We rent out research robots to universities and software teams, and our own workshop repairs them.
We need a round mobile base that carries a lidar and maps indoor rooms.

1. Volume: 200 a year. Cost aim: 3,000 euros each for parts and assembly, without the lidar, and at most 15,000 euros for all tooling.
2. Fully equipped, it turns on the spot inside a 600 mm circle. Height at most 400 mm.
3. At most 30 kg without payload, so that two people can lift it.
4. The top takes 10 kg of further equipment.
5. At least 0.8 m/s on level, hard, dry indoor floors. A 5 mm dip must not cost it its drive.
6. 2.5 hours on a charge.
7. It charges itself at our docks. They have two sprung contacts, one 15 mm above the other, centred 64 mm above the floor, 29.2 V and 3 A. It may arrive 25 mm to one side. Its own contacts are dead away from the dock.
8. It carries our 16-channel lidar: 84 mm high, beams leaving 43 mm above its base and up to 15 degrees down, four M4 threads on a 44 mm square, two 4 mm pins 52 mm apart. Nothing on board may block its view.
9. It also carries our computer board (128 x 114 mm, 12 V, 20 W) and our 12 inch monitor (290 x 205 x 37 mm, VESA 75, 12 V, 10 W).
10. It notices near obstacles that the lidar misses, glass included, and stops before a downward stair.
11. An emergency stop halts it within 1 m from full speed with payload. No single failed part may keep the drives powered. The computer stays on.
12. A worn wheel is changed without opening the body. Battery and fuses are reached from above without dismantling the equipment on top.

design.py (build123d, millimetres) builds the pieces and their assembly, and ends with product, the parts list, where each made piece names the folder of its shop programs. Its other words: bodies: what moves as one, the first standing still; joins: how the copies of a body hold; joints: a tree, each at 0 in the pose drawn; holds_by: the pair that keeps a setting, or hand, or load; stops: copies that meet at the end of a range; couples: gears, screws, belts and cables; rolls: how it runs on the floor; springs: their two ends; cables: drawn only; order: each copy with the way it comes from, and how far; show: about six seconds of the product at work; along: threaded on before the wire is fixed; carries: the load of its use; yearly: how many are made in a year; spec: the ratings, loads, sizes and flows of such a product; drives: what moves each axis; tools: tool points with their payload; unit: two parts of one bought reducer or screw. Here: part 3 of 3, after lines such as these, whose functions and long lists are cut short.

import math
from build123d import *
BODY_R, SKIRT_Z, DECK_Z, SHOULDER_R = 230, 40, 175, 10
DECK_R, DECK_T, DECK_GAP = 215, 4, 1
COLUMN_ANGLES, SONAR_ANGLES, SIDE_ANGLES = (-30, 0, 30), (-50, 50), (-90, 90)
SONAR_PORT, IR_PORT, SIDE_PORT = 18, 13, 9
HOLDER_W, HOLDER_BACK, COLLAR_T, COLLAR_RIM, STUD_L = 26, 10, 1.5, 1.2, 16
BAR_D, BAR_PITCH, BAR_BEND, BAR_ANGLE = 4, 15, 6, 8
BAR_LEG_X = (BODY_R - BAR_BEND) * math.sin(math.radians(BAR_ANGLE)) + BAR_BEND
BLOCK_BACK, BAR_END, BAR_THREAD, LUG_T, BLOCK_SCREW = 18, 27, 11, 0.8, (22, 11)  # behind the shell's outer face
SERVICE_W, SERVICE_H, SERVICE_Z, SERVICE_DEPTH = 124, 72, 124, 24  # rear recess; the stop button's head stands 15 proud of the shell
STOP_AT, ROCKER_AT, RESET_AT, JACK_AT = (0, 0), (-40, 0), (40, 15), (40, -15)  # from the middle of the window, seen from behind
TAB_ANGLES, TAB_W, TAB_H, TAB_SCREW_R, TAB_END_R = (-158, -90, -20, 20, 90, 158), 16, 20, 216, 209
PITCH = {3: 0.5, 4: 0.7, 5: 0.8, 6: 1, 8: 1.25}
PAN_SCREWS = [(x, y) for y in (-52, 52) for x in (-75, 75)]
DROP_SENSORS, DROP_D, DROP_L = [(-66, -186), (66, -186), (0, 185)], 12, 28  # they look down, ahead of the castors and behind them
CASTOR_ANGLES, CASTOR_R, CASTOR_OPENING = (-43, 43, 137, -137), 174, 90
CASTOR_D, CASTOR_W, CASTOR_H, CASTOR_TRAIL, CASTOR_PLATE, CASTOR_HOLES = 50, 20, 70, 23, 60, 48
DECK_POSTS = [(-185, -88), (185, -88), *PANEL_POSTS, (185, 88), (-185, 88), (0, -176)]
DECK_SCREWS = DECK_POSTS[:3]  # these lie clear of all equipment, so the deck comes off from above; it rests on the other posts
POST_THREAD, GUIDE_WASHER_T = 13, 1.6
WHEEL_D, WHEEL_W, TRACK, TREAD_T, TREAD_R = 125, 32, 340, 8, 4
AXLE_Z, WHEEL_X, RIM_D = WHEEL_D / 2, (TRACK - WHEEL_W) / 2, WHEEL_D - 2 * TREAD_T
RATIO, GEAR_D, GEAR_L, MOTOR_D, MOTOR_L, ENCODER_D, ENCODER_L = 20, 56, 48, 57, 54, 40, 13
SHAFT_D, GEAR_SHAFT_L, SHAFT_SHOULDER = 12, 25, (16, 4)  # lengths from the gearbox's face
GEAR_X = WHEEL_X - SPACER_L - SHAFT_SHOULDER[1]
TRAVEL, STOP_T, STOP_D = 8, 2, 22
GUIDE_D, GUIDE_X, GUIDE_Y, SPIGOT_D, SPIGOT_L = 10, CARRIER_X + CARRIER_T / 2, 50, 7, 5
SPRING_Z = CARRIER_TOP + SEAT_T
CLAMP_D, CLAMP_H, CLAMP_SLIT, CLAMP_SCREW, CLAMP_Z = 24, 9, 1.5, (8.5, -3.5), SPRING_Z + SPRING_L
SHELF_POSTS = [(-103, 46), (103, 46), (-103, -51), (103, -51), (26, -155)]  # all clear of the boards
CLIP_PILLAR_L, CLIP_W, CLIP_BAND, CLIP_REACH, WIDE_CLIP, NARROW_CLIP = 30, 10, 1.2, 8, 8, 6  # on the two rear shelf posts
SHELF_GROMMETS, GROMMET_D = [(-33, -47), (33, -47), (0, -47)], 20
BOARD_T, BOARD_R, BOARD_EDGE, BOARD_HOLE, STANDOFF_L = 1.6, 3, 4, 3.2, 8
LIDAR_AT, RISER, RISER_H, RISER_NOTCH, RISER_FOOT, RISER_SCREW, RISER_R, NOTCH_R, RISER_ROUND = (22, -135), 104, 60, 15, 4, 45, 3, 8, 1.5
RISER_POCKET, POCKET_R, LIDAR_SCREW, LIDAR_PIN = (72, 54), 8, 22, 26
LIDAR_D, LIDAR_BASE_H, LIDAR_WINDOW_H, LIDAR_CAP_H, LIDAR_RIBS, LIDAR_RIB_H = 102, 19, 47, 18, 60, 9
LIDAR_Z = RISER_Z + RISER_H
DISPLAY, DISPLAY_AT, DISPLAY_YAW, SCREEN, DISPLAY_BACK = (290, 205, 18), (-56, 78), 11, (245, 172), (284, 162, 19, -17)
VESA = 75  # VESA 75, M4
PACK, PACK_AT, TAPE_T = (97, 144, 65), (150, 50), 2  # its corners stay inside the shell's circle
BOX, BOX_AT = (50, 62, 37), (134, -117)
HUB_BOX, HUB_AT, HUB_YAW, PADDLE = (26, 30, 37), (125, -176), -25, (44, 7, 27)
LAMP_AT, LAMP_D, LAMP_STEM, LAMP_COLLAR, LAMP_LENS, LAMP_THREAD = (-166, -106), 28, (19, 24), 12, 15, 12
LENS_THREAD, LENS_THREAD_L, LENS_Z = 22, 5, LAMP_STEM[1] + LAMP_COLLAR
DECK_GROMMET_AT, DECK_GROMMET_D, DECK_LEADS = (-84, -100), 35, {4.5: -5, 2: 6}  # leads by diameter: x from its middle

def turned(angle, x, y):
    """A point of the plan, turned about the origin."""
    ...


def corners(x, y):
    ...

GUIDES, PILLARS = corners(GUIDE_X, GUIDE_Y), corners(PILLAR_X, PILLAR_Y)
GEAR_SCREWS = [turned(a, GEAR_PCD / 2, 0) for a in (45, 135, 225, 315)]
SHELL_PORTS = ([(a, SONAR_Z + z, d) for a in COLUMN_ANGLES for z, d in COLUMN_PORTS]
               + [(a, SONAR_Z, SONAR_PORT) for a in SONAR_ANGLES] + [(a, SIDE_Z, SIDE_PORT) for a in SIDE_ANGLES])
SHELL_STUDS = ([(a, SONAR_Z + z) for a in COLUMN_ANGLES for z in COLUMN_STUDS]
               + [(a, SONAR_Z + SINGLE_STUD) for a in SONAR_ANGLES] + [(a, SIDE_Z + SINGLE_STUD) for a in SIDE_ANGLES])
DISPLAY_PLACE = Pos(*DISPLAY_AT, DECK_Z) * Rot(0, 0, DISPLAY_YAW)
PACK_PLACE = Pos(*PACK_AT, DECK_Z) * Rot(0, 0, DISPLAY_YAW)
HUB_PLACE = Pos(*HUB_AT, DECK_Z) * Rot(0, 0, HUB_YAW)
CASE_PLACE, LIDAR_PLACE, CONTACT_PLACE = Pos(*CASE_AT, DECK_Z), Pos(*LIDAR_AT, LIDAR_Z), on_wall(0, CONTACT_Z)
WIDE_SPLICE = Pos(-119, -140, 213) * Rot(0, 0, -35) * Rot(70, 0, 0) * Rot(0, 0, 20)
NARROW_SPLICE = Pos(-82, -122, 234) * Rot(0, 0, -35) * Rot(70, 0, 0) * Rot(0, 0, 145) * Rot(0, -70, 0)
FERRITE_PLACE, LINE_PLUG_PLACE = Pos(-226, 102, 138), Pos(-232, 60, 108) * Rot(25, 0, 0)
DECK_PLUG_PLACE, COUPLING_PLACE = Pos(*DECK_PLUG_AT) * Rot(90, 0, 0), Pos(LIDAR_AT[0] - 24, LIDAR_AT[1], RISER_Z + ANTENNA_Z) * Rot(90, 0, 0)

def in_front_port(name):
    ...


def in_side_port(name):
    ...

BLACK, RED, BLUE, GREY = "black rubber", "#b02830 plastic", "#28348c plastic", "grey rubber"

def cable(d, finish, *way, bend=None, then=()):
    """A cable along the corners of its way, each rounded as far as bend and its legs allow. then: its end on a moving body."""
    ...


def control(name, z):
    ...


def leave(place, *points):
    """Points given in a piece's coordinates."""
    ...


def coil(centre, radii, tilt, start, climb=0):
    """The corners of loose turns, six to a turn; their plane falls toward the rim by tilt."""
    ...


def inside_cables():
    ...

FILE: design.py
def deck_cables():
    (gx, gy), loose = DECK_GROMMET_AT, 80
    supply_way, bus_way = ([(gx + x, gy, z) for z in (148, DECK_Z - DECK_T - 4, DECK_Z + 4, 196)] for x in DECK_LEADS.values())
    supply_loop = [*leave(DECK_PLUG_PLACE, (0, 0, 12), (0, 0, 30)), (-130, -130, 86), (-160, -118, 86), (-148, -100, 148)]
    bus_loop = [*control("computer bus", 137), (-112, -58, 137), (-140, -78, 137), (-140, -80, 96), (-142, -142, 96), (-130, -134, 150), (-78, -116, 148)]
    box_z, side_x = DECK_Z + TAPE_T + 15, -DISPLAY_BACK[0] / 2
    return [
        # 12 V up to the computer, the bus beside it, and 12 V on to the lidar's box
        cable(4.5, BLACK, *supply_loop, *supply_way,
              *coil((-140, -168, 181), [34, 36, 38, 38, 37, 34, 31, 30, 30, 31], 18, 110, 4), (-70, -200, 192), (-24, -216, 190),
              *leave(in_front_port("jack"), (0, 0, 28), (0, 0, 7)), bend=loose),
        cable(2, BLUE, *bus_loop, *bus_way, (-90, -160, 186), (-116, -212, 180), (-92, -222, 180), (-66, -212, 179),
              (4, -222, 178), (60, -214, 182), *leave(in_front_port("terminal"), (2.5, 0, 20), (2.5, 0, 5)), bend=20),
        cable(3, BLACK, *leave(in_side_port("terminal"), (2.5, 0, 5), (2.5, 0, 23)), (-62, -130, 180), (-54, -56, 179), (112, -56, 180), (BOX_AT[0] - 14, -68, box_z),
              (BOX_AT[0] - 14, BOX_AT[1] + BOX[1] / 2, box_z)),
        # Lidar to its box, the box to the computer by a coiled network cable, and the hub
        cable(6, BLACK, *leave(LIDAR_PLACE, (0, LIDAR_D / 2 + 11, 9), (0, LIDAR_D / 2 + 40, 9)), (90, -40, 240), (BOX_AT[0] + 8, -46, box_z + 6),
              (BOX_AT[0] + 8, BOX_AT[1] + BOX[1] / 2, box_z + 6)),
        cable(5, BLACK, *leave(in_front_port("network"), (0, 0, 10), (0, 0, 30)), (-42, -206, 205), (-72, -156, 206),
              *coil((-110, -190, 182), [36, 40, 42, 44, 44, 40, 34, 30, 32, 36, 38, 38], 22, 110, 4.5), (-74, -134, 210), (-114, -178, 220), (-56, -210, 212),
              (70, -208, 196), (126, -226, 184), (158, -186, 180), (BOX_AT[0] + 14, BOX_AT[1] - BOX[1] / 2 - 18, box_z - 4), (BOX_AT[0] + 14, BOX_AT[1] - BOX[1] / 2, box_z - 4), bend=loose),
        cable(3, BLACK, *leave(in_front_port("usb"), (0, 0, 7), (0, 0, 20)), (90, -206, 180), *leave(HUB_PLACE, (-4, -34, 8), (-4, -HUB_BOX[1] / 2, 8))),
        # Video to the display, through the ferrite
        cable(4, BLACK, *leave(in_side_port("video"), (0, 0, 6), (0, 0, 24)), (-56, -150, 226), (-50, -190, 212), (-66, -176, 190), (-58, -110, 184),
              *coil((gx - 8, gy - 8, 184), [30, 30, 32, 32, 30, 30, 30, 30], 0, 70, 6), (-160, -72, 196), (-206, -50, 192), (-238, 0, 176), (-240, 50, 140), (-236, 80, 112),
              *leave(FERRITE_PLACE, (0, 0, -30), (0, 0, 11), (0, 0, 52)), *leave(DISPLAY_PLACE, (side_x, 50, 15)), bend=loose),
        # The deck pack feeds the display through the lever connectors and the line plug
        cable(6, BLACK, *leave(PACK_PLACE, (-PACK[0] / 2, 22, 55), (-PACK[0] / 2 - 14, 14, 62)), (-6, -30, 236), (-100, -112, 232), bend=loose),
        cable(1.8, RED, (-100, -112, 232), (-108, -121, 231), *leave(NARROW_SPLICE, (2.5, 26, -2), (2.5, 8, -2)), bend=loose),
        cable(1.8, BLUE, (-100, -112, 232), (-108, -121, 238), *leave(WIDE_SPLICE, (5, 28, -2), (5, 8, -2)), bend=loose),
        *[cable(1.8, finish, *leave(splice, (x, 8, -2), (x, 26, -2)), (-140, -104, 228 + dz), (-156, -78, 206 + dz), (-206, -50, 196 + dz), (-236, -6, 180 + dz), (-240, 24, 152 + dz),
                *leave(LINE_PLUG_PLACE, (dz, 0, 30), (dz, 0, 12)), bend=loose) for finish, splice, x, dz in ((RED, NARROW_SPLICE, -2.5, 2), (BLACK, WIDE_SPLICE, -5, -2))],
        cable(3.5, BLACK, *leave(LINE_PLUG_PLACE, (0, 0, -12), (0, 0, -26)), (-234, 110, 104), (-234, 146, 152), (-228, 128, 188),
              *leave(DISPLAY_PLACE, (side_x - 14, 62, 15), (side_x, 62, 15)), bend=loose)]


# Product

def each(name, *numbers):
    """The names of copies: each("Key", 2) is the first two, each("Key", 3, 4) the third to the fourth."""
    return [f"{name}-{k}" for k in range(numbers[0] if len(numbers) > 1 else 1, numbers[-1] + 1)]


def made(folder, material, finish, **more):
    return {"folder": folder, "material": material, "finish": finish, **more}


def bought(name, material, finish, grams, **more):
    return {"bought": name, "material": material, "finish": finish, "grams": grams, **more}


def thread(male, d, start, end, x=0, y=0, pitch=None):
    return {"male": male, "d": d, "pitch": pitch or PITCH[d], "from": [x, y, start], "to": [x, y, end]}


def put(names, way=None, travel=None, **more):
    return {"put": [names] if isinstance(names, str) else names, **({"from": list(way), "travel": travel} if way else {}), **more}


UP, DOWN, RUN = (0, 0, 1), (0, 0, -1), 500
ALUMINIUM, ALUMINIUM_SHEET = "aluminium 6061-T6", "aluminium 5052-H32"
GEAR_MOTOR = "brushless planetary gear motor 57 mm, 24 V 60 W 3000 rpm, gearbox 20:1 with 12 mm keyed shaft on two ball bearings, 400 N radial, Hall sensors, 500-line encoder"
LIDAR = "16-channel lidar 102 mm with brushless scan motor, 905 nm class 1, 12 V 10 W, IP67"
CASTOR = "swivel castor, top plate 60 x 60, 50 x 20 rubber, 40 kg"
STOP_BUTTON = "emergency stop button 22 mm, 30 mm head, twist release, 2 NC"
RESET_BUTTON = "stainless reset button M16, momentary, 1 NO, 3 A"
MAIN_SWITCH = "round rocker switch, hole 23, on-off, 16 A 250 V"
DROP_SENSOR = "infrared drop sensor M12, range 20 to 100 mm, 5 V"
CHARGE_SOCKET = "charging jack 5.5 x 2.5 with M12 neck, 30 V 5 A"
MONITOR, LAMP, ANTENNA = "12 inch LCD monitor, metal case, VESA 75, 12 V 10 W", "LED signal lamp 28 mm on an M12 stem, 5 V 0.02 A, green", "stub antenna 2.4 GHz, M8 stud"
SIDES = (("left", 1, 1, (2, 3)), ("right", 2, -1, (1, 4)))  # name, number of the module, sign of x, numbers of its posts


def module_steps(side, n, s, posts):
    out, inward = (s, 0, 0), (-s, 0, 0)
    return [
        {"group": f"{side} wheel", "steps": [put(f"Wheel hub-{n}"), put(f"Tyre-{n}", in_place="poured")]},
        {"group": f"{side} drive", "steps": [
            put(f"Wheel carrier-{n}"),
            put([f"Linear bush-{k}" for k in posts], UP, 60),
            put([f"{name}-{n}" for name in ("Gearbox case", "Gearbox output", "Motor stator", "Motor rotor", "Encoder")] + each("Gearbox bearing", 2 * n - 1, 2 * n), inward, 55),
            put(each("Gearbox screw", 4 * n - 3, 4 * n), out, 25),
            put(f"Bearing spacer-{n}", out, 25),
            put(f"Key-{n}", UP, 10),
            put(f"@{side} wheel", out, 20),
            put(f"Hub washer-{n}", out, 20),
            put(f"Hub screw-{n}", out, 35)]},
        put(f"@{side} drive", UP, 135),
        put([f"Spring seat-{k}" for k in posts], UP, 50),
        put([f"Spring-{k}" for k in posts], UP, 50),
        put([f"Spring collar-{k}" for k in posts], UP, 20),
        *[put(f"Collar screw-{k}", (0, math.copysign(1, GUIDES[k - 1][1]), 0), 20) for k in posts],
        {"group": f"{side} bridge", "steps": [put(f"Spring bridge-{n}"), put(f"Buffer-{n}", DOWN, 15)]},
        put(f"@{side} bridge", UP, 45),
        put([f"Guide washer-{k + 4}" for k in posts], UP, 10),
        put([f"{name}-{k + 4}" for name in ("Guide screw", "Pillar screw") for k in posts], UP, 20)]


def castor_steps(n, angle):
    x, y = turned(angle, 10, 0)
    return [
        {"group": f"castor {n}", "steps": [
            put(f"Castor bracket-{n}"),
            put(each("Castor nut", 4 * n - 3, 4 * n), UP, 10),
            put([f"Castor plate-{n}", f"Castor fork-{n}", f"Castor wheel-{n}"], DOWN, 30),
            put(each("Castor screw", 4 * n - 3, 4 * n), DOWN, 90)]},
        put(f"@castor {n}", path=[[x, y, 0], [0, 0, 80]])]


def wall_steps(names, angles, travel):
    return [put(name, (*turned(a, 0, 1), 0), travel) for name, a in zip(names, angles)]


def port_angles(size):
    return [a for a, z, d in SHELL_PORTS if d == size]


product = {
    "name": "Round mobile base with 3D lidar",
    "yearly": 200,
    "pieces": {
        "Base plate": made("base_plate", ALUMINIUM, "aluminium"),
        "Belly pan": made("belly_pan", "mild steel S235", "zinc steel"),
        "Castor bracket": made("castor_bracket", "mild steel S235", "zinc steel"),
        "Guide post": made("guide_post", "hardened shaft steel", "ground steel"),
        "Bridge pillar": made("bridge_pillar", ALUMINIUM, "aluminium"),
        "Deck post": made("deck_post", ALUMINIUM, "aluminium"),
        "Spring bridge": made("spring_bridge", ALUMINIUM, "aluminium"),
        "Spring": made("spring", "spring steel", "steel"),
        "Stop washer": made("stop_washer", "rubber NBR", "black rubber"),
        "Wheel carrier": made("wheel_carrier", ALUMINIUM, "aluminium"),
        "Bearing spacer": made("bearing_spacer", "free-cutting steel 11SMnPb30", "blackened steel"),
        "Wheel hub": made("wheel_hub", ALUMINIUM, "aluminium"),
        "Hub washer": made("hub_washer", "steel C45", "blackened steel"),
        "Tyre": made("tyre", "rubber NBR", "dark grey rubber"),
        "Battery tray": made("battery_tray", "steel DC01", "zinc steel"),
        "Battery strap": made("battery_strap", "mild steel S235", "zinc steel"),
        "Battery pad": made("battery_pad", "foam", "black foam"),
        "Shelf": made("shelf", ALUMINIUM_SHEET, "aluminium"),
        "Drive board": made("drive_board", "FR4", "green"),
        "Power board": made("power_board", "FR4", "green"),
        "Control board": made("control_board", "FR4", "green"),
        "Sensor board": made("sensor_board", "FR4", "green"),
        "Shell": made("shell", ALUMINIUM_SHEET, "white paint"),
        "Shell tab": made("shell_tab", ALUMINIUM_SHEET, "white paint"),
        "Column holder": made("column_holder", "PA12", "black plastic"),
        "Sonar holder": made("sonar_holder", "PA12", "black plastic"),
        "Side holder": made("side_holder", "PA12", "black plastic"),
        "Contact block": made("contact_block", "PA12", "#e6e4e0 plastic"),
        "Contact bar": made("contact_bar", "brass C260", "nickel", threads=[
            {"male": True, "d": BAR_D, "pitch": PITCH[BAR_D], "from": [x, BAR_END, 0], "to": [x, BAR_END - BAR_THREAD, 0]} for x in (-BAR_LEG_X, BAR_LEG_X)]),
        "Service panel": made("service_panel", ALUMINIUM_SHEET, "yellow paint"),
        "Deck": made("deck", ALUMINIUM, "white paint"),
        "Computer case": made("computer_case", ALUMINIUM_SHEET, "aluminium"),
        "Case lid": made("case_lid", ALUMINIUM, "aluminium"),
        "Lidar riser": made("lidar_riser", ALUMINIUM, "aluminium"),
        "Display stand": made("display_stand", ALUMINIUM, "black paint"),
        **{name: {"bought": standard} for standard, names in {
            "ISO7380 M3x6": ("Drive board screw", "Board screw", "Computer screw"),
            "ISO7380 M3x8": ("Resistor screw",),
            "ISO7380 M4x8": ("Pan screw", "Bracket screw", "Shelf screw", "Clip screw", "Converter screw"),
            "ISO7380 M4x10": ("Strap screw",),
            "ISO7380 M4x12": ("Guide screw", "Standoff screw", "Panel screw", "Insert screw", "Shell screw"),
            "ISO7380 M4x16": ("Hub screw", "Post screw", "Display screw"),
            "ISO7380 M5x12": ("Gearbox screw",),
            "ISO7380 M5x16": ("Pillar screw",),
            "ISO7380 M6x10": ("Castor screw",),
            "ISO4762 M3x10": ("Collar screw",),
            "ISO4762 M4x12": ("Riser screw", "Lidar screw"),
            "ISO4762 M5x50": ("Case screw",),
            "ISO10511 M3": ("Holder nut",),
            "ISO4032 M4": ("Bar nut", "Lug nut"),
            "ISO2338 4x10": ("Lidar pin",),
            "CLINCH M4": ("Converter nut", "Panel nut", "Tab nut"),
            "CLINCH M6": ("Castor nut",),
            "STANDOFF M3x8": ("Clinch standoff",),
            "INSERT M4x8": ("Insert",),
        }.items() for name in names},
        "Deck screw": {"bought": "ISO10642 M4x12", "finish": "stainless steel"},
        "Lid screw": {"bought": "ISO7380 M3x6", "finish": "stainless steel"},
        "Castor plate": bought(CASTOR, "zinc steel", "zinc steel", 86),
        "Castor fork": bought(CASTOR, "zinc steel", "zinc steel", 93),
        "Castor wheel": bought(CASTOR, "rubber", "dark grey rubber", 33),
        "Spring seat": bought("large or penny washer ISO7093 M10, 30 x 2.5, zinc steel", "mild steel", "zinc steel", 12),
        "Guide washer": bought("thick washer DIN 7349 M4, 12 x 1.6, zinc steel", "mild steel", "zinc steel", 1.2),
        "Spring collar": bought("slit clamp collar 10 x 24 x 9 for an M3 screw", "steel C45", "blackened steel", 23,
                                threads=[{"male": False, "d": 3, "pitch": PITCH[3], "from": [CLAMP_SCREW[0], CLAMP_SLIT / 2, CLAMP_H / 2], "to": [CLAMP_SCREW[0], 8, CLAMP_H / 2]}]),
        "Buffer": bought("rubber bump stop 20 x 35, M6 stud", "rubber", "black rubber", 18, threads=[thread(True, 6, 0, 10)]),
        "Linear bush": bought("linear ball bush 10 x 19 x 55, long, 588 N", "bearing steel", "ground steel", 62),
        "Key": bought("parallel key DIN6885 A 4 x 4 x 12, steel C45", "steel C45", "steel", 1.4),
        "Gearbox case": bought(GEAR_MOTOR, "steel", "steel", 480, threads=[thread(False, 5, 0, -10, x, y) for x, y in GEAR_SCREWS]),
        "Gearbox bearing": bought(GEAR_MOTOR, "bearing steel", "steel", 20),
        "Gearbox output": bought(GEAR_MOTOR, "steel", "steel", 230, threads=[thread(False, 4, GEAR_SHAFT_L, GEAR_SHAFT_L - POST_THREAD)]),
        "Motor stator": bought(GEAR_MOTOR, "steel and copper", "black paint", 470),
        "Motor rotor": bought(GEAR_MOTOR, "steel and magnets", "steel", 170),
        "Encoder": bought(GEAR_MOTOR, "plastic", "black plastic", 20),
        "Battery": bought("LiFePO4 battery pack 8S3P 25.6 V 10 Ah, with 20 A protection board and thermistor", "lithium cells", "#1f6fd0 plastic", 2400),
        "Battery cushion": bought("self-adhesive foam pad 30 x 12 x 3", "foam", "black foam", 0.2),
        "Deck battery": bought("lithium battery pack 12 V 20 Ah, with 5 A fuse, protection board and thermistor", "lithium cells", "#1688e0 plastic", 1500),
        "Board standoff": bought("brass board pillar M3 x 8, male-female", "brass", "brass", 1.8,
                                 threads=[thread(True, 3, 0, -6), thread(False, 3, STANDOFF_L, 2)]),
        "Shelf standoff": bought("brass pillar M4 x 60, tapped both ends", "brass", "brass", 20,
                                 threads=[thread(False, 4, 0, 10), thread(False, 4, 60, 50)]),
        "Clip pillar": bought("brass board pillar M4 x 30, male-female", "brass", "brass", 11,
                              threads=[thread(True, 4, 0, -8), thread(False, 4, CLIP_PILLAR_L, CLIP_PILLAR_L - 8)]),
        "Wide clip": bought("nylon P-clip 8 mm, 10 wide, M4, black", "pa6", "black plastic", 0.75),
        "Narrow clip": bought("nylon P-clip 6 mm, 10 wide, M4, black", "pa6", "black plastic", 0.6),
        "Shelf grommet": bought("rubber grommet for a 20 mm hole, 20 x 15, 2 mm panel", "rubber", "black rubber", 2, flexible=True),
        "Deck grommet": bought("split strain relief grommet for a 35 mm hole, 4 mm panel, grips 4.5 and 2 mm cables", "rubber", "black rubber", 11, flexible=True),
        "Computer converter": bought("DC converter 24 V to 12 V 5 A, potted", "aluminium", "aluminium", 130),
        "Logic converter": bought("DC converter 24 V to 5 V 3 A, potted", "aluminium", "aluminium", 55),
        "Brake resistor": bought("wirewound resistor 4.7 ohm 50 W in an aluminium case", "aluminium", "#c8a850 paint", 32),
        "Stop button body": bought(STOP_BUTTON, "pa6", "black plastic", 14, threads=[thread(True, 22, -13, -0.5, pitch=1.5)]),
        "Stop button head": bought(STOP_BUTTON, "pa6", "red plastic", 9),
        "Stop button nut": bought(STOP_BUTTON, "pa6", "grey plastic", 4, threads=[thread(False, 22, -8, -2, pitch=1.5)]),
        "Stop button contacts": bought(STOP_BUTTON, "pa6", "grey plastic", 28),
        "Reset button": bought(RESET_BUTTON, "stainless steel 304", "stainless steel", 16, threads=[thread(True, 16, 0, -15, pitch=1)]),
        "Reset button nut": bought(RESET_BUTTON, "brass", "nickel", 2.4, threads=[thread(False, 16, 0, 3, pitch=1)]),
        "Main switch body": bought(MAIN_SWITCH, "pa6", "black plastic", 6),
        "Main switch rocker": bought(MAIN_SWITCH, "pc", "black plastic", 2.5),
        "Charge socket": bought(CHARGE_SOCKET, "pa6", "black plastic", 2.6, threads=[thread(True, 12, 0, -14, pitch=1)]),
        "Charge socket nut": bought(CHARGE_SOCKET, "brass", "nickel", 2, threads=[thread(False, 12, 0, 4.3, pitch=1)]),
        "Weld stud": bought("weld stud M3 x 16, ISO 13918 PT, AlMg3", ALUMINIUM_SHEET, "aluminium", 0.3, threads=[thread(True, 3, 2, STUD_L)]),
        "Sonar": bought("ultrasonic range sensor 16 mm in a rubber sleeve, 40 kHz, 5 V", "plastic", "#3a3a3c plastic", 6),
        "Infrared sensor": bought("infrared proximity and docking sensor 13 mm, 5 V", "plastic", "black plastic", 3),
        "Side sensor": bought("infrared wall sensor 9 mm, 5 V", "plastic", "black plastic", 2),
        "Drop sensor": bought(DROP_SENSOR, "plastic", "black plastic", 5, threads=[thread(True, DROP_D, 0, DROP_L - 4, pitch=1)]),
        "Drop sensor nut": bought(DROP_SENSOR, "brass", "nickel", 2, threads=[thread(False, DROP_D, 0, 4, pitch=1)]),

        "Ring terminal": bought("ring lug M4 for 0.5 to 1 mm2, crimped", "copper", "tin", 1),
        "Computer": bought("single-board computer with heat spreader and drive, 12 V 20 W", "FR4 and aluminium", "#55585a plastic", 300),
        "Thermal pad": bought("self-adhesive thermal pad 44 x 36 x 2", "silicone", "grey rubber", 8),
        "Case spacer": bought("aluminium round spacer M5 x 35, plain, outside 10", "aluminium", "aluminium", 5),
        "Terminal plug": bought("pluggable terminal block 5.0 mm, 4 poles, 10 A", "pa6", "#3fa873 plastic", 7),
        "Button cap": bought("push-on cap for the computer's button", "abs", "#c03040 plastic", 0.5),
        "Power plug": bought("angled barrel plug 5.5 x 2.5, 5 A", "pvc", "black plastic", 4),
        "USB plug": bought("angled USB plug", "pvc", "#4a4038 plastic", 4),
        "Network plug": bought("angled RJ45 plug", "pvc", "#202022 plastic", 5),
        "Video plug": bought("angled video plug", "pvc", "#505056 plastic", 8),
        "Lidar base": bought(LIDAR, "aluminium", "aluminium", 290, threads=[thread(False, 4, 0, 7.5, x, y) for x, y in corners(LIDAR_SCREW, LIDAR_SCREW)]),
        "Lidar stator": bought(LIDAR, "steel and copper", "copper", 50),
        "Lidar bearing": bought(LIDAR, "bearing steel", "steel", 6),
        "Lidar head": bought(LIDAR, "aluminium", "black paint", 450),
        "Lidar window": bought(LIDAR, "PC", "#0c3548 plastic", 45),
        "Lidar cap": bought(LIDAR, "aluminium", "aluminium", 135),
        "Lidar top": bought(LIDAR, "aluminium", "#55524f paint", 18),
        "Antenna stem": bought(ANTENNA, "brass", "black plastic", 22, threads=[thread(True, 8, 0, -12)]),
        "Antenna cap": bought(ANTENNA, "abs", "white plastic", 5),
        "Antenna coupling": bought("snap-on coaxial line plug and socket, MCX, 50 ohm", "brass", "gold", 3),
        "Display case": bought(MONITOR, "steel", "#242428 paint", 1000, threads=[thread(False, 4, 0, 8, x, y) for x, y in corners(VESA / 2, VESA / 2)]),
        "Display socket": bought(MONITOR, "steel", "nickel", 1),
        "Display gasket": bought(MONITOR, "rubber", "black rubber", 12),
        "Display screen": bought(MONITOR, "glass", "#2f3c9c plastic", 300),
        "Mounting pad": bought("self-adhesive hook-and-loop pad 25 x 25", "pa6", "black plastic", 1),
        "Pack strip": bought("self-adhesive woven mushroom-and-loop strip 25 x 120, 15 N/cm2 in shear", "pa6", "black plastic", 5),
        "Interface box": bought("lidar interface box, Ethernet and 12 V", "abs", "#1c1a1a plastic", 90),
        "USB hub": bought("USB hub, 2 ports, 5 V", "abs", "#1a1a1e plastic", 25),
        "Radio adapter": bought("USB wireless network adapter, 5 V", "abs", "#1a1a1e plastic", 10),
        "Lamp body": bought(LAMP, "pa6", "black plastic", 14, threads=[thread(True, LAMP_THREAD, 0, -13, pitch=1), thread(True, LENS_THREAD, LENS_Z, LENS_Z + LENS_THREAD_L, pitch=1)]),
        "Lamp nut": bought(LAMP, "brass", "nickel", 5, threads=[thread(False, LAMP_THREAD, 0, 6, pitch=1)]),
        "Lamp lens": bought(LAMP, "pc", "#40ffa0 plastic", 4, threads=[thread(False, LENS_THREAD, 0, LENS_THREAD_L + 2, pitch=1)]),
        "Wide splice": bought("lever splicing connector, 5 wires, 32 A", "pa6", "#9a9a9a plastic", 6),
        "Wide splice lever": bought("lever splicing connector, 5 wires, 32 A", "pa6", "#f0582c plastic", 0.3),
        "Narrow splice": bought("lever splicing connector, 2 wires, 32 A", "pa6", "#9a9a9a plastic", 3),
        "Narrow splice lever": bought("lever splicing connector, 2 wires, 32 A", "pa6", "#f0582c plastic", 0.3),
        "Ferrite": bought("ferrite sleeve for a 4 mm cable", "ferrite", "black plastic", 9),
        "Line plug": bought("two-pole line plug and socket, 10 A", "pa6", "white plastic", 3),
    },
    "bodies": {
        "frame": ["Base plate-1"],
        **{f"{side} carrier": [f"{name}-{n}" for name in ("Wheel carrier", "Gearbox case", "Motor stator", "Encoder")]
           + each("Gearbox bearing", 2 * n - 1, 2 * n) + each("Gearbox screw", 4 * n - 3, 4 * n) + [f"{name}-{k}" for name in ("Linear bush", "Spring seat") for k in posts]
           for side, n, s, posts in SIDES},
        **{f"{side} wheel": [f"{name}-{n}" for name in ("Wheel hub", "Tyre", "Bearing spacer", "Key", "Hub washer", "Hub screw", "Gearbox output")] for side, n, s, posts in SIDES},
        **{f"{side} rotor": [f"Motor rotor-{n}"] for side, n, s, posts in SIDES},
        **{f"castor fork {n}": [f"Castor fork-{n}"] for n in range(1, 5)},
        **{f"castor wheel {n}": [f"Castor wheel-{n}"] for n in range(1, 5)},
        "lidar head": ["Lidar head-1"],
        "stop button": ["Stop button head-1"],
        "rocker": ["Main switch rocker-1"],
    },
    "joins": [
        *[[nut, f"Castor bracket-{k // 4 + 1}", "press"] for k, nut in enumerate(each("Castor nut", 16))],
        *[[name, "Shelf-1", "press"] for name in each("Clinch standoff", 12) + each("Converter nut", 4)],
        *[[name, "Computer case-1", "press"] for name in each("Clinch standoff", 13, 16)],
        *[[f"Tab nut-{k}", f"Shell tab-{k}", "press"] for k in range(1, 7)],
        *[[name, "Shell-1", "weld"] for name in each("Shell tab", 6) + each("Weld stud", len(SHELL_STUDS))],  # TIG fillets; capacitor discharge
        *[[name, "Service panel-1", "press"] for name in each("Panel nut", 2)],
        *[[name, "Contact block-1", "press"] for name in each("Insert", 2)],  # knurled, and melted in with a hot tip
        *[[f"Lidar pin-{k}", "Lidar riser-1", "press"] for k in (1, 2)],
        *[[f"Tyre-{n}", f"Wheel hub-{n}", "overmould"] for n in (1, 2)],
        *[[f"Spring collar-{k}", f"Guide post-{k}", "clamp"] for k in range(1, 5)],
        *[[f"Linear bush-{k}", f"Wheel carrier-{n}", "glue"] for side, n, s, posts in SIDES for k in posts],  # retaining compound; a press would tighten the ball tracks
        *[[f"Stop washer-{k}", f"Guide post-{k}", "press"] for k in range(1, 5)],  # rubber, 0.4 under size
        *[[name, "Shelf-1", "snap"] for name in each("Shelf grommet", len(SHELF_GROMMETS))],
        ["Deck grommet-1", "Deck-1", "snap"],
        ["Main switch body-1", "Service panel-1", "snap"],
        ["Battery pad-1", "Battery strap-1", "glue"],
        *[[name, "Battery tray-1" if k < 4 else "Battery strap-1", "glue"] for k, name in enumerate(each("Battery cushion", 6))],
        ["Thermal pad-1", "Computer-1", "glue"],
        # Plugs are held by their sockets' contact springs and latches
        *[[name, "Computer-1", "press"] for name in (*each("Terminal plug", 2), "Button cap-1", "Power plug-1", "USB plug-1", "Network plug-1", "Video plug-1")],
        ["Radio adapter-1", "USB hub-1", "press"],
        # A pad or strip is two halves, each stuck to its own side, that part at the hooks; drawn as one
        *[[pad, other, "glue"] for pad, top in zip(each("Pack strip", 2) + each("Mounting pad", 3), ["Deck battery-1"] * 2 + ["Interface box-1"] * 2 + ["USB hub-1"])
          for other in ("Deck-1", top)],
    ],
    "joints": [
        *[joint for side, n, s, posts in SIDES for joint in (
            {"name": f"{side} suspension", "type": "slide", "on": "frame", "moves": f"{side} carrier", "at": [s * GUIDE_X, 0, AXLE_Z], "axis": UP,
             "range": [-TRAVEL, TRAVEL]},  # below 0 only over a dip
            {"name": f"{side} wheel", "type": "hinge", "on": f"{side} carrier", "moves": f"{side} wheel", "at": [s * TRACK / 2, 0, AXLE_Z], "axis": [1, 0, 0]},
            {"name": f"{side} rotor", "type": "hinge", "on": f"{side} carrier", "moves": f"{side} rotor", "at": [s * (GEAR_X - GEAR_L - MOTOR_L / 2), 0, AXLE_Z], "axis": [1, 0, 0]})],
        *[joint for n, a in enumerate(CASTOR_ANGLES, 1) for joint in (
            {"name": f"castor swivel {n}", "type": "hinge", "on": "frame", "moves": f"castor fork {n}", "at": [*turned(a, 0, -CASTOR_R), CASTOR_H - 8], "axis": UP},
            {"name": f"castor wheel {n}", "type": "hinge", "on": f"castor fork {n}", "moves": f"castor wheel {n}",
             "at": [*turned(a, -CASTOR_TRAIL, -CASTOR_R), CASTOR_D / 2], "axis": [*turned(a, 0, 1), 0]})],
        {"name": "lidar", "type": "hinge", "on": "frame", "moves": "lidar head", "at": [*LIDAR_AT, LIDAR_Z + 43], "axis": UP},
        {"name": "stop button", "type": "slide", "on": "frame", "moves": "stop button", "at": [-STOP_AT[0], BODY_R - SERVICE_DEPTH + 20, SERVICE_Z], "axis": [0, -1, 0], "range": [0, 5],
         "holds_by": ["Stop button head-1", "Stop button body-1"]},
        {"name": "main switch", "type": "hinge", "on": "frame", "moves": "rocker", "at": [-ROCKER_AT[0], BODY_R - SERVICE_DEPTH, SERVICE_Z], "axis": [1, 0, 0], "range": [0, 20],
         "holds_by": ["Main switch rocker-1", "Main switch body-1"]},
    ],
    "stops": [stop for side, n, s, posts in SIDES for stop in (
        {"joint": f"{side} suspension", "at": TRAVEL, "between": [f"Wheel carrier-{n}", f"Buffer-{n}"]},
        {"joint": f"{side} suspension", "at": -TRAVEL, "between": [f"Wheel carrier-{n}", f"Stop washer-{posts[0]}"]})],
    "springs": [{"copy": f"Spring-{k}", "from": ["frame", [*GUIDES[k - 1], CLAMP_Z]], "to": [f"{side} carrier", [*GUIDES[k - 1], SPRING_Z]]} for side, n, s, posts in SIDES for k in posts],
    "couples": [{"follows": f"{side} rotor", "drive": f"{side} wheel", "ratio": RATIO, "between": [f"Motor rotor-{n}", f"Gearbox output-{n}"], "unit": True} for side, n, s, posts in SIDES],
    "drives": [
        *[{"joint": f"{side} wheel", "by": [f"Motor stator-{n}", f"Motor rotor-{n}"], "rated": 3, "peak": 6, "speed": 900, "brake": False} for side, n, s, posts in SIDES],
        {"joint": "lidar", "by": ["Lidar stator-1", "Lidar head-1"], "rated": 0.02, "peak": 0.05, "speed": 7200, "brake": False}],
    "rolls": {"along": [0, -1, 0], "wheels": [[f"{side} wheel", f"Tyre-{n}"] for side, n, s, posts in SIDES]},
    "tools": [{"on": "Deck-1", "at": [0, 0, DECK_Z], "payload_kg": 10}],
    "carries": [{"on": ["Deck-1"], "newtons": 100}],
    "spec": {"grams": 25000, "volts": 24, "watts": 70, "run_hours": 2.5, "ip": 20,
             "loads": [{"joint": f"{side} wheel", "newton_metres": 6} for side, n, s, posts in SIDES]},
    # Rails
    #   25.6 V, 15 A: LiFePO4 pack > power board, 15 A fuse, current shunt, main switch on 2 x 1.5 mm2.
    #   29.2 V, 3 A: the charger, through the docking bars or the charge socket, each with a 10 A diode and a sense line, and one 4 A fuse. The bars' leads are 0.75 mm2, on Micro-Fit.
    #   25.6 V, 13 A peak: drive rail, behind two 16 A relays in series, with a 7 A plug-in fuse for each drive. Each coil runs through its own contact of the stop button and its own transistor.
    #   K2 closes first and charges the rail through 220 ohms, then K1 bridges these; the controller reads the rail, and won't start on a stuck contact.
    #   Dropped, K2 puts the 4.7 ohm 50 W brake resistor across that rail: 55 N at 1 m/s. At every stop, and above 30 V, a chopper switches the same resistor in.
    #   25.6 V, 1 A: logic feed of both drive boards, ahead of the relays, so that the encoders count through a stop. Each makes its own 5 V and 3.3 V.
    #   12 V, 5 A: computer converter, 5 A fuse > line plug under the deck > computer, 20 W > side terminal > interface box > lidar, 10 W.
    #   5 V, 3 A: logic converter, 2 A fuse > control board > sensor board, lamp.
    #   12 V, 1 A: deck pack, 5 A fuse > lever connectors > line plug > display, 10 W. The pack is charged through the parted line plug.
    # Loads and inputs. Sockets that carry different things differ in type or in number of ways.
    #   Wheel motors, 3.3 A rated and 6.5 A peak: drive board, three MOSFET half bridges with shunt amplifiers; 4 x 0.5 mm2 thin-wall supply on Mini-Fit, 3 x 0.75 mm2 phases on JST VH.
    #   Hall sensors and encoders: the same board, 7-core cable on JST XH. The controller ramps at 1.5 m/s2 and brakes at 2 m/s2 at most.
    #   After a stop the bridges short the windings. There is no holding brake: the robot is rated for level floors, and is not parked on a ramp.
    #   Five sonars, eight infrared sensors and three drop sensors: sensor board, each a 3-core lead to its own JST PH socket and divider.
    #   Stop button: power board, 4-core cable for both contacts. Reset button and lamp: control board, 2-core cables. The inertial sensor sits on the control board.
    #   A 12-core cable takes relay coils, chopper and sense lines to the control board, which keeps the relays off while the charger is plugged in.
    #   CAN runs from the control board to both drive boards, the sensor board and the computer's front terminal.
    #   Lidar: Ethernet through its interface box. Display: video cable. Radio: USB hub. Antenna: coaxial lead through the lid.
    "cables": inside_cables() + deck_cables(),
    "order": [  # every screw of the drive modules, guides, castors, posts and case goes in with medium threadlocker; the deck's three go in dry
        put("Base plate-1"),
        put("Belly pan-1", DOWN, 20), put(each("Pan screw", len(PAN_SCREWS)), DOWN, 20),
        put("Brake resistor-1", UP, 20), put(each("Resistor screw", 2), UP, 25),
        *[step for n, a in enumerate(CASTOR_ANGLES, 1) for step in castor_steps(n, a)],
        put(each("Bracket screw", 16), UP, 30),
        put(each("Drop sensor", 3), DOWN, 35), put(each("Drop sensor nut", 3), UP, 30),
        put(each("Guide post", 4) + each("Bridge pillar", 4), UP, 20),
        put(each("Guide washer", 4), DOWN, 10),
        put(each("Guide screw", 4) + each("Pillar screw", 4), DOWN, 20),
        put(each("Stop washer", 4), UP, 120),
        *[step for side in SIDES for step in module_steps(*side)],
        put(each("Board standoff", 8) + each("Shelf standoff", len(SHELF_POSTS)), UP, 20),
        put(each("Standoff screw", len(SHELF_POSTS)), DOWN, 20),
        put(each("Drive board", 2), UP, 60), put(each("Drive board screw", 8), UP, 20),
        put("Battery tray-1", UP, 70), put(each("Battery cushion", 4), UP, 20), put("Battery-1", UP, 110),
        {"group": "strap", "steps": [put("Battery strap-1"), put("Battery pad-1", DOWN, 120), put(each("Battery cushion", 5, 6), DOWN, 40)]},
        put("@strap", UP, 120), put(each("Strap screw", 4), UP, 120),
        {"group": "shelf", "steps": [put("Shelf-1"), put(each("Clinch standoff", 12) + each("Converter nut", 4), DOWN, 15), put(each("Shelf grommet", len(SHELF_GROMMETS)), UP, 10)]},
        put("@shelf", UP, 70), put(each("Shelf screw", 3) + each("Clip pillar", 2), UP, 60),
        put(["Wide clip-1", "Narrow clip-1"], UP, 30), put(each("Clip screw", 2), UP, 30),
        put(["Power board-1", "Sensor board-1", "Control board-1", "Computer converter-1", "Logic converter-1"], UP, 60),
        put(each("Board screw", 12) + each("Converter screw", 4), UP, 40),
        {"group": "service panel", "steps": [
            put("Service panel-1"), put(each("Panel nut", 2), path=[[0, 0, 6], [0, 40, 0]]),
            put(["Reset button-1", "Charge socket-1"], (0, 1, 0), 80), put(["Reset button nut-1", "Charge socket nut-1"], (0, -1, 0), 40),
            put(["Main switch body-1", "Main switch rocker-1"], (0, 1, 0), 70)]},
        put("@service panel", UP, 130), put(each("Panel screw", 2), DOWN, 20),
        {"group": "shell", "steps": [
            put("Shell-1"),
            *[{"group": f"tab {k}", "steps": [put(f"Shell tab-{k}"), put(f"Tab nut-{k}", UP, 25)]} for k in range(1, 7)],
            *wall_steps([f"@tab {k}" for k in range(1, 7)], TAB_ANGLES, 30),
            *wall_steps(each("Weld stud", len(SHELL_STUDS)), [a for a, z in SHELL_STUDS], 30),
            *wall_steps(each("Sonar", 5), port_angles(SONAR_PORT), 30),
            *wall_steps(each("Infrared sensor", 6), port_angles(IR_PORT), 30),
            *wall_steps(each("Side sensor", 2), SIDE_ANGLES, 30),
            *wall_steps(each("Column holder", 3) + each("Sonar holder", 2) + each("Side holder", 2), COLUMN_ANGLES + SONAR_ANGLES + SIDE_ANGLES, 30),
            *wall_steps(each("Holder nut", len(SHELL_STUDS)), [a for a, z in SHELL_STUDS], 30)]},
        put("@shell", UP, 140), put(each("Shell screw", 6), DOWN, 20),
        {"group": "contacts", "steps": [
            put("Contact block-1"), put(each("Insert", 2), DOWN, 15), put(each("Contact bar", 2), (0, -1, 0), 30),
            put(each("Bar nut", 4), (0, 1, 0), 15), put(each("Ring terminal", 2), (0, 1, 0), 15), put(each("Lug nut", 2), (0, 1, 0), 15)]},
        put("@contacts", path=[[0, 26, 0], [0, 0, 140]]), put(each("Insert screw", 2), DOWN, 20),
        put(["Stop button body-1", "Stop button head-1"], (0, 1, 0), 45), put("Stop button nut-1", (0, -1, 0), 20), put("Stop button contacts-1", (0, -1, 0), 10),
        put(each("Deck post", len(DECK_POSTS)), UP, 130), put(each("Post screw", len(DECK_POSTS)), DOWN, 20), put("Line plug-2", UP, 60),
        {"group": "computer", "steps": [
            put("Computer case-1"), put(each("Clinch standoff", 13, 16), DOWN, 15), put("Computer-1", UP, 40), put(each("Computer screw", 4), UP, 40),
            put("Thermal pad-1", UP, 10)]},
        {"group": "lidar", "steps": [
            put("Lidar riser-1"), put(each("Lidar pin", 2), UP, 15),
            put([f"Lidar {name}-1" for name in ("base", "stator", "bearing", "head", "window", "cap", "top")] + ["Lidar bearing-2"], UP, 15),
            put(each("Lidar screw", 4), DOWN, 71), put(["Antenna stem-1", "Antenna cap-1"], (1, 0, 0), 20), put("Antenna coupling-1", DOWN, 20)]},
        {"group": "deck", "steps": [
            put("Deck-1"), put("Deck grommet-1", UP, 15),
            put("@computer", UP, 20), put(each("Case spacer", 4), UP, 40), put("Case lid-1", UP, 20), put(each("Case screw", 4), DOWN, 60), put(each("Lid screw", 2), (0, -1, 0), 15),
            put(["Terminal plug-1", "Button cap-1", "Power plug-1", "USB plug-1", "Network plug-1"], (0, -1, 0), 15),
            put(["Terminal plug-2", "Video plug-1"], (-1, 0, 0), 15),
            put("@lidar", UP, 20), put(each("Riser screw", 4), UP, 76),
            put("Display stand-1", UP, 80), put(["Display case-1", "Display socket-1", "Display gasket-1", "Display screen-1"], UP, 80), put(each("Display screw", 4), DOWN, 20),
            put(each("Mounting pad", 3) + each("Pack strip", 2), UP, 20), put(["Deck battery-1", "Interface box-1", "USB hub-1"], UP, 15),
            put("Radio adapter-1", (*turned(HUB_YAW, 1, 0), 0), 20),
            put(["Lamp body-1", "Lamp lens-1"], UP, 20), put("Lamp nut-1", DOWN, 20)]},
        put("@deck", UP, 30), put(each("Deck screw", len(DECK_SCREWS)), UP, 20),
        put(["Wide splice-1", *each("Wide splice lever", 5)], UP, 60), put(["Narrow splice-1", *each("Narrow splice lever", 2)], UP, 60),
        put(["Ferrite-1", "Line plug-1"], (-1, 0, 0), 40),
    ],
    "show": [
        {"move": {"lidar": 720, **{f"castor swivel {n}": -90 - a for n, a in enumerate(CASTOR_ANGLES, 1)}}, "seconds": 1},
        {"move": {"roll": RUN, "lidar": 2160, **{f"castor wheel {n}": round(math.degrees(2 * RUN / CASTOR_D)) for n in range(1, 5)}}, "seconds": 2},
        {"move": {"left suspension": 8, "right suspension": 8, "lidar": 2520}, "seconds": 0.5},
        {"move": {"left suspension": 0, "right suspension": 0, "lidar": 2880, **{f"castor swivel {n}": 90 - a for n, a in enumerate(CASTOR_ANGLES, 1)}}, "seconds": 0.5},
        {"move": {"roll": 0, "lidar": 4320, **{f"castor wheel {n}": round(math.degrees(4 * RUN / CASTOR_D)) for n in range(1, 5)}}, "seconds": 2},
    ],
}
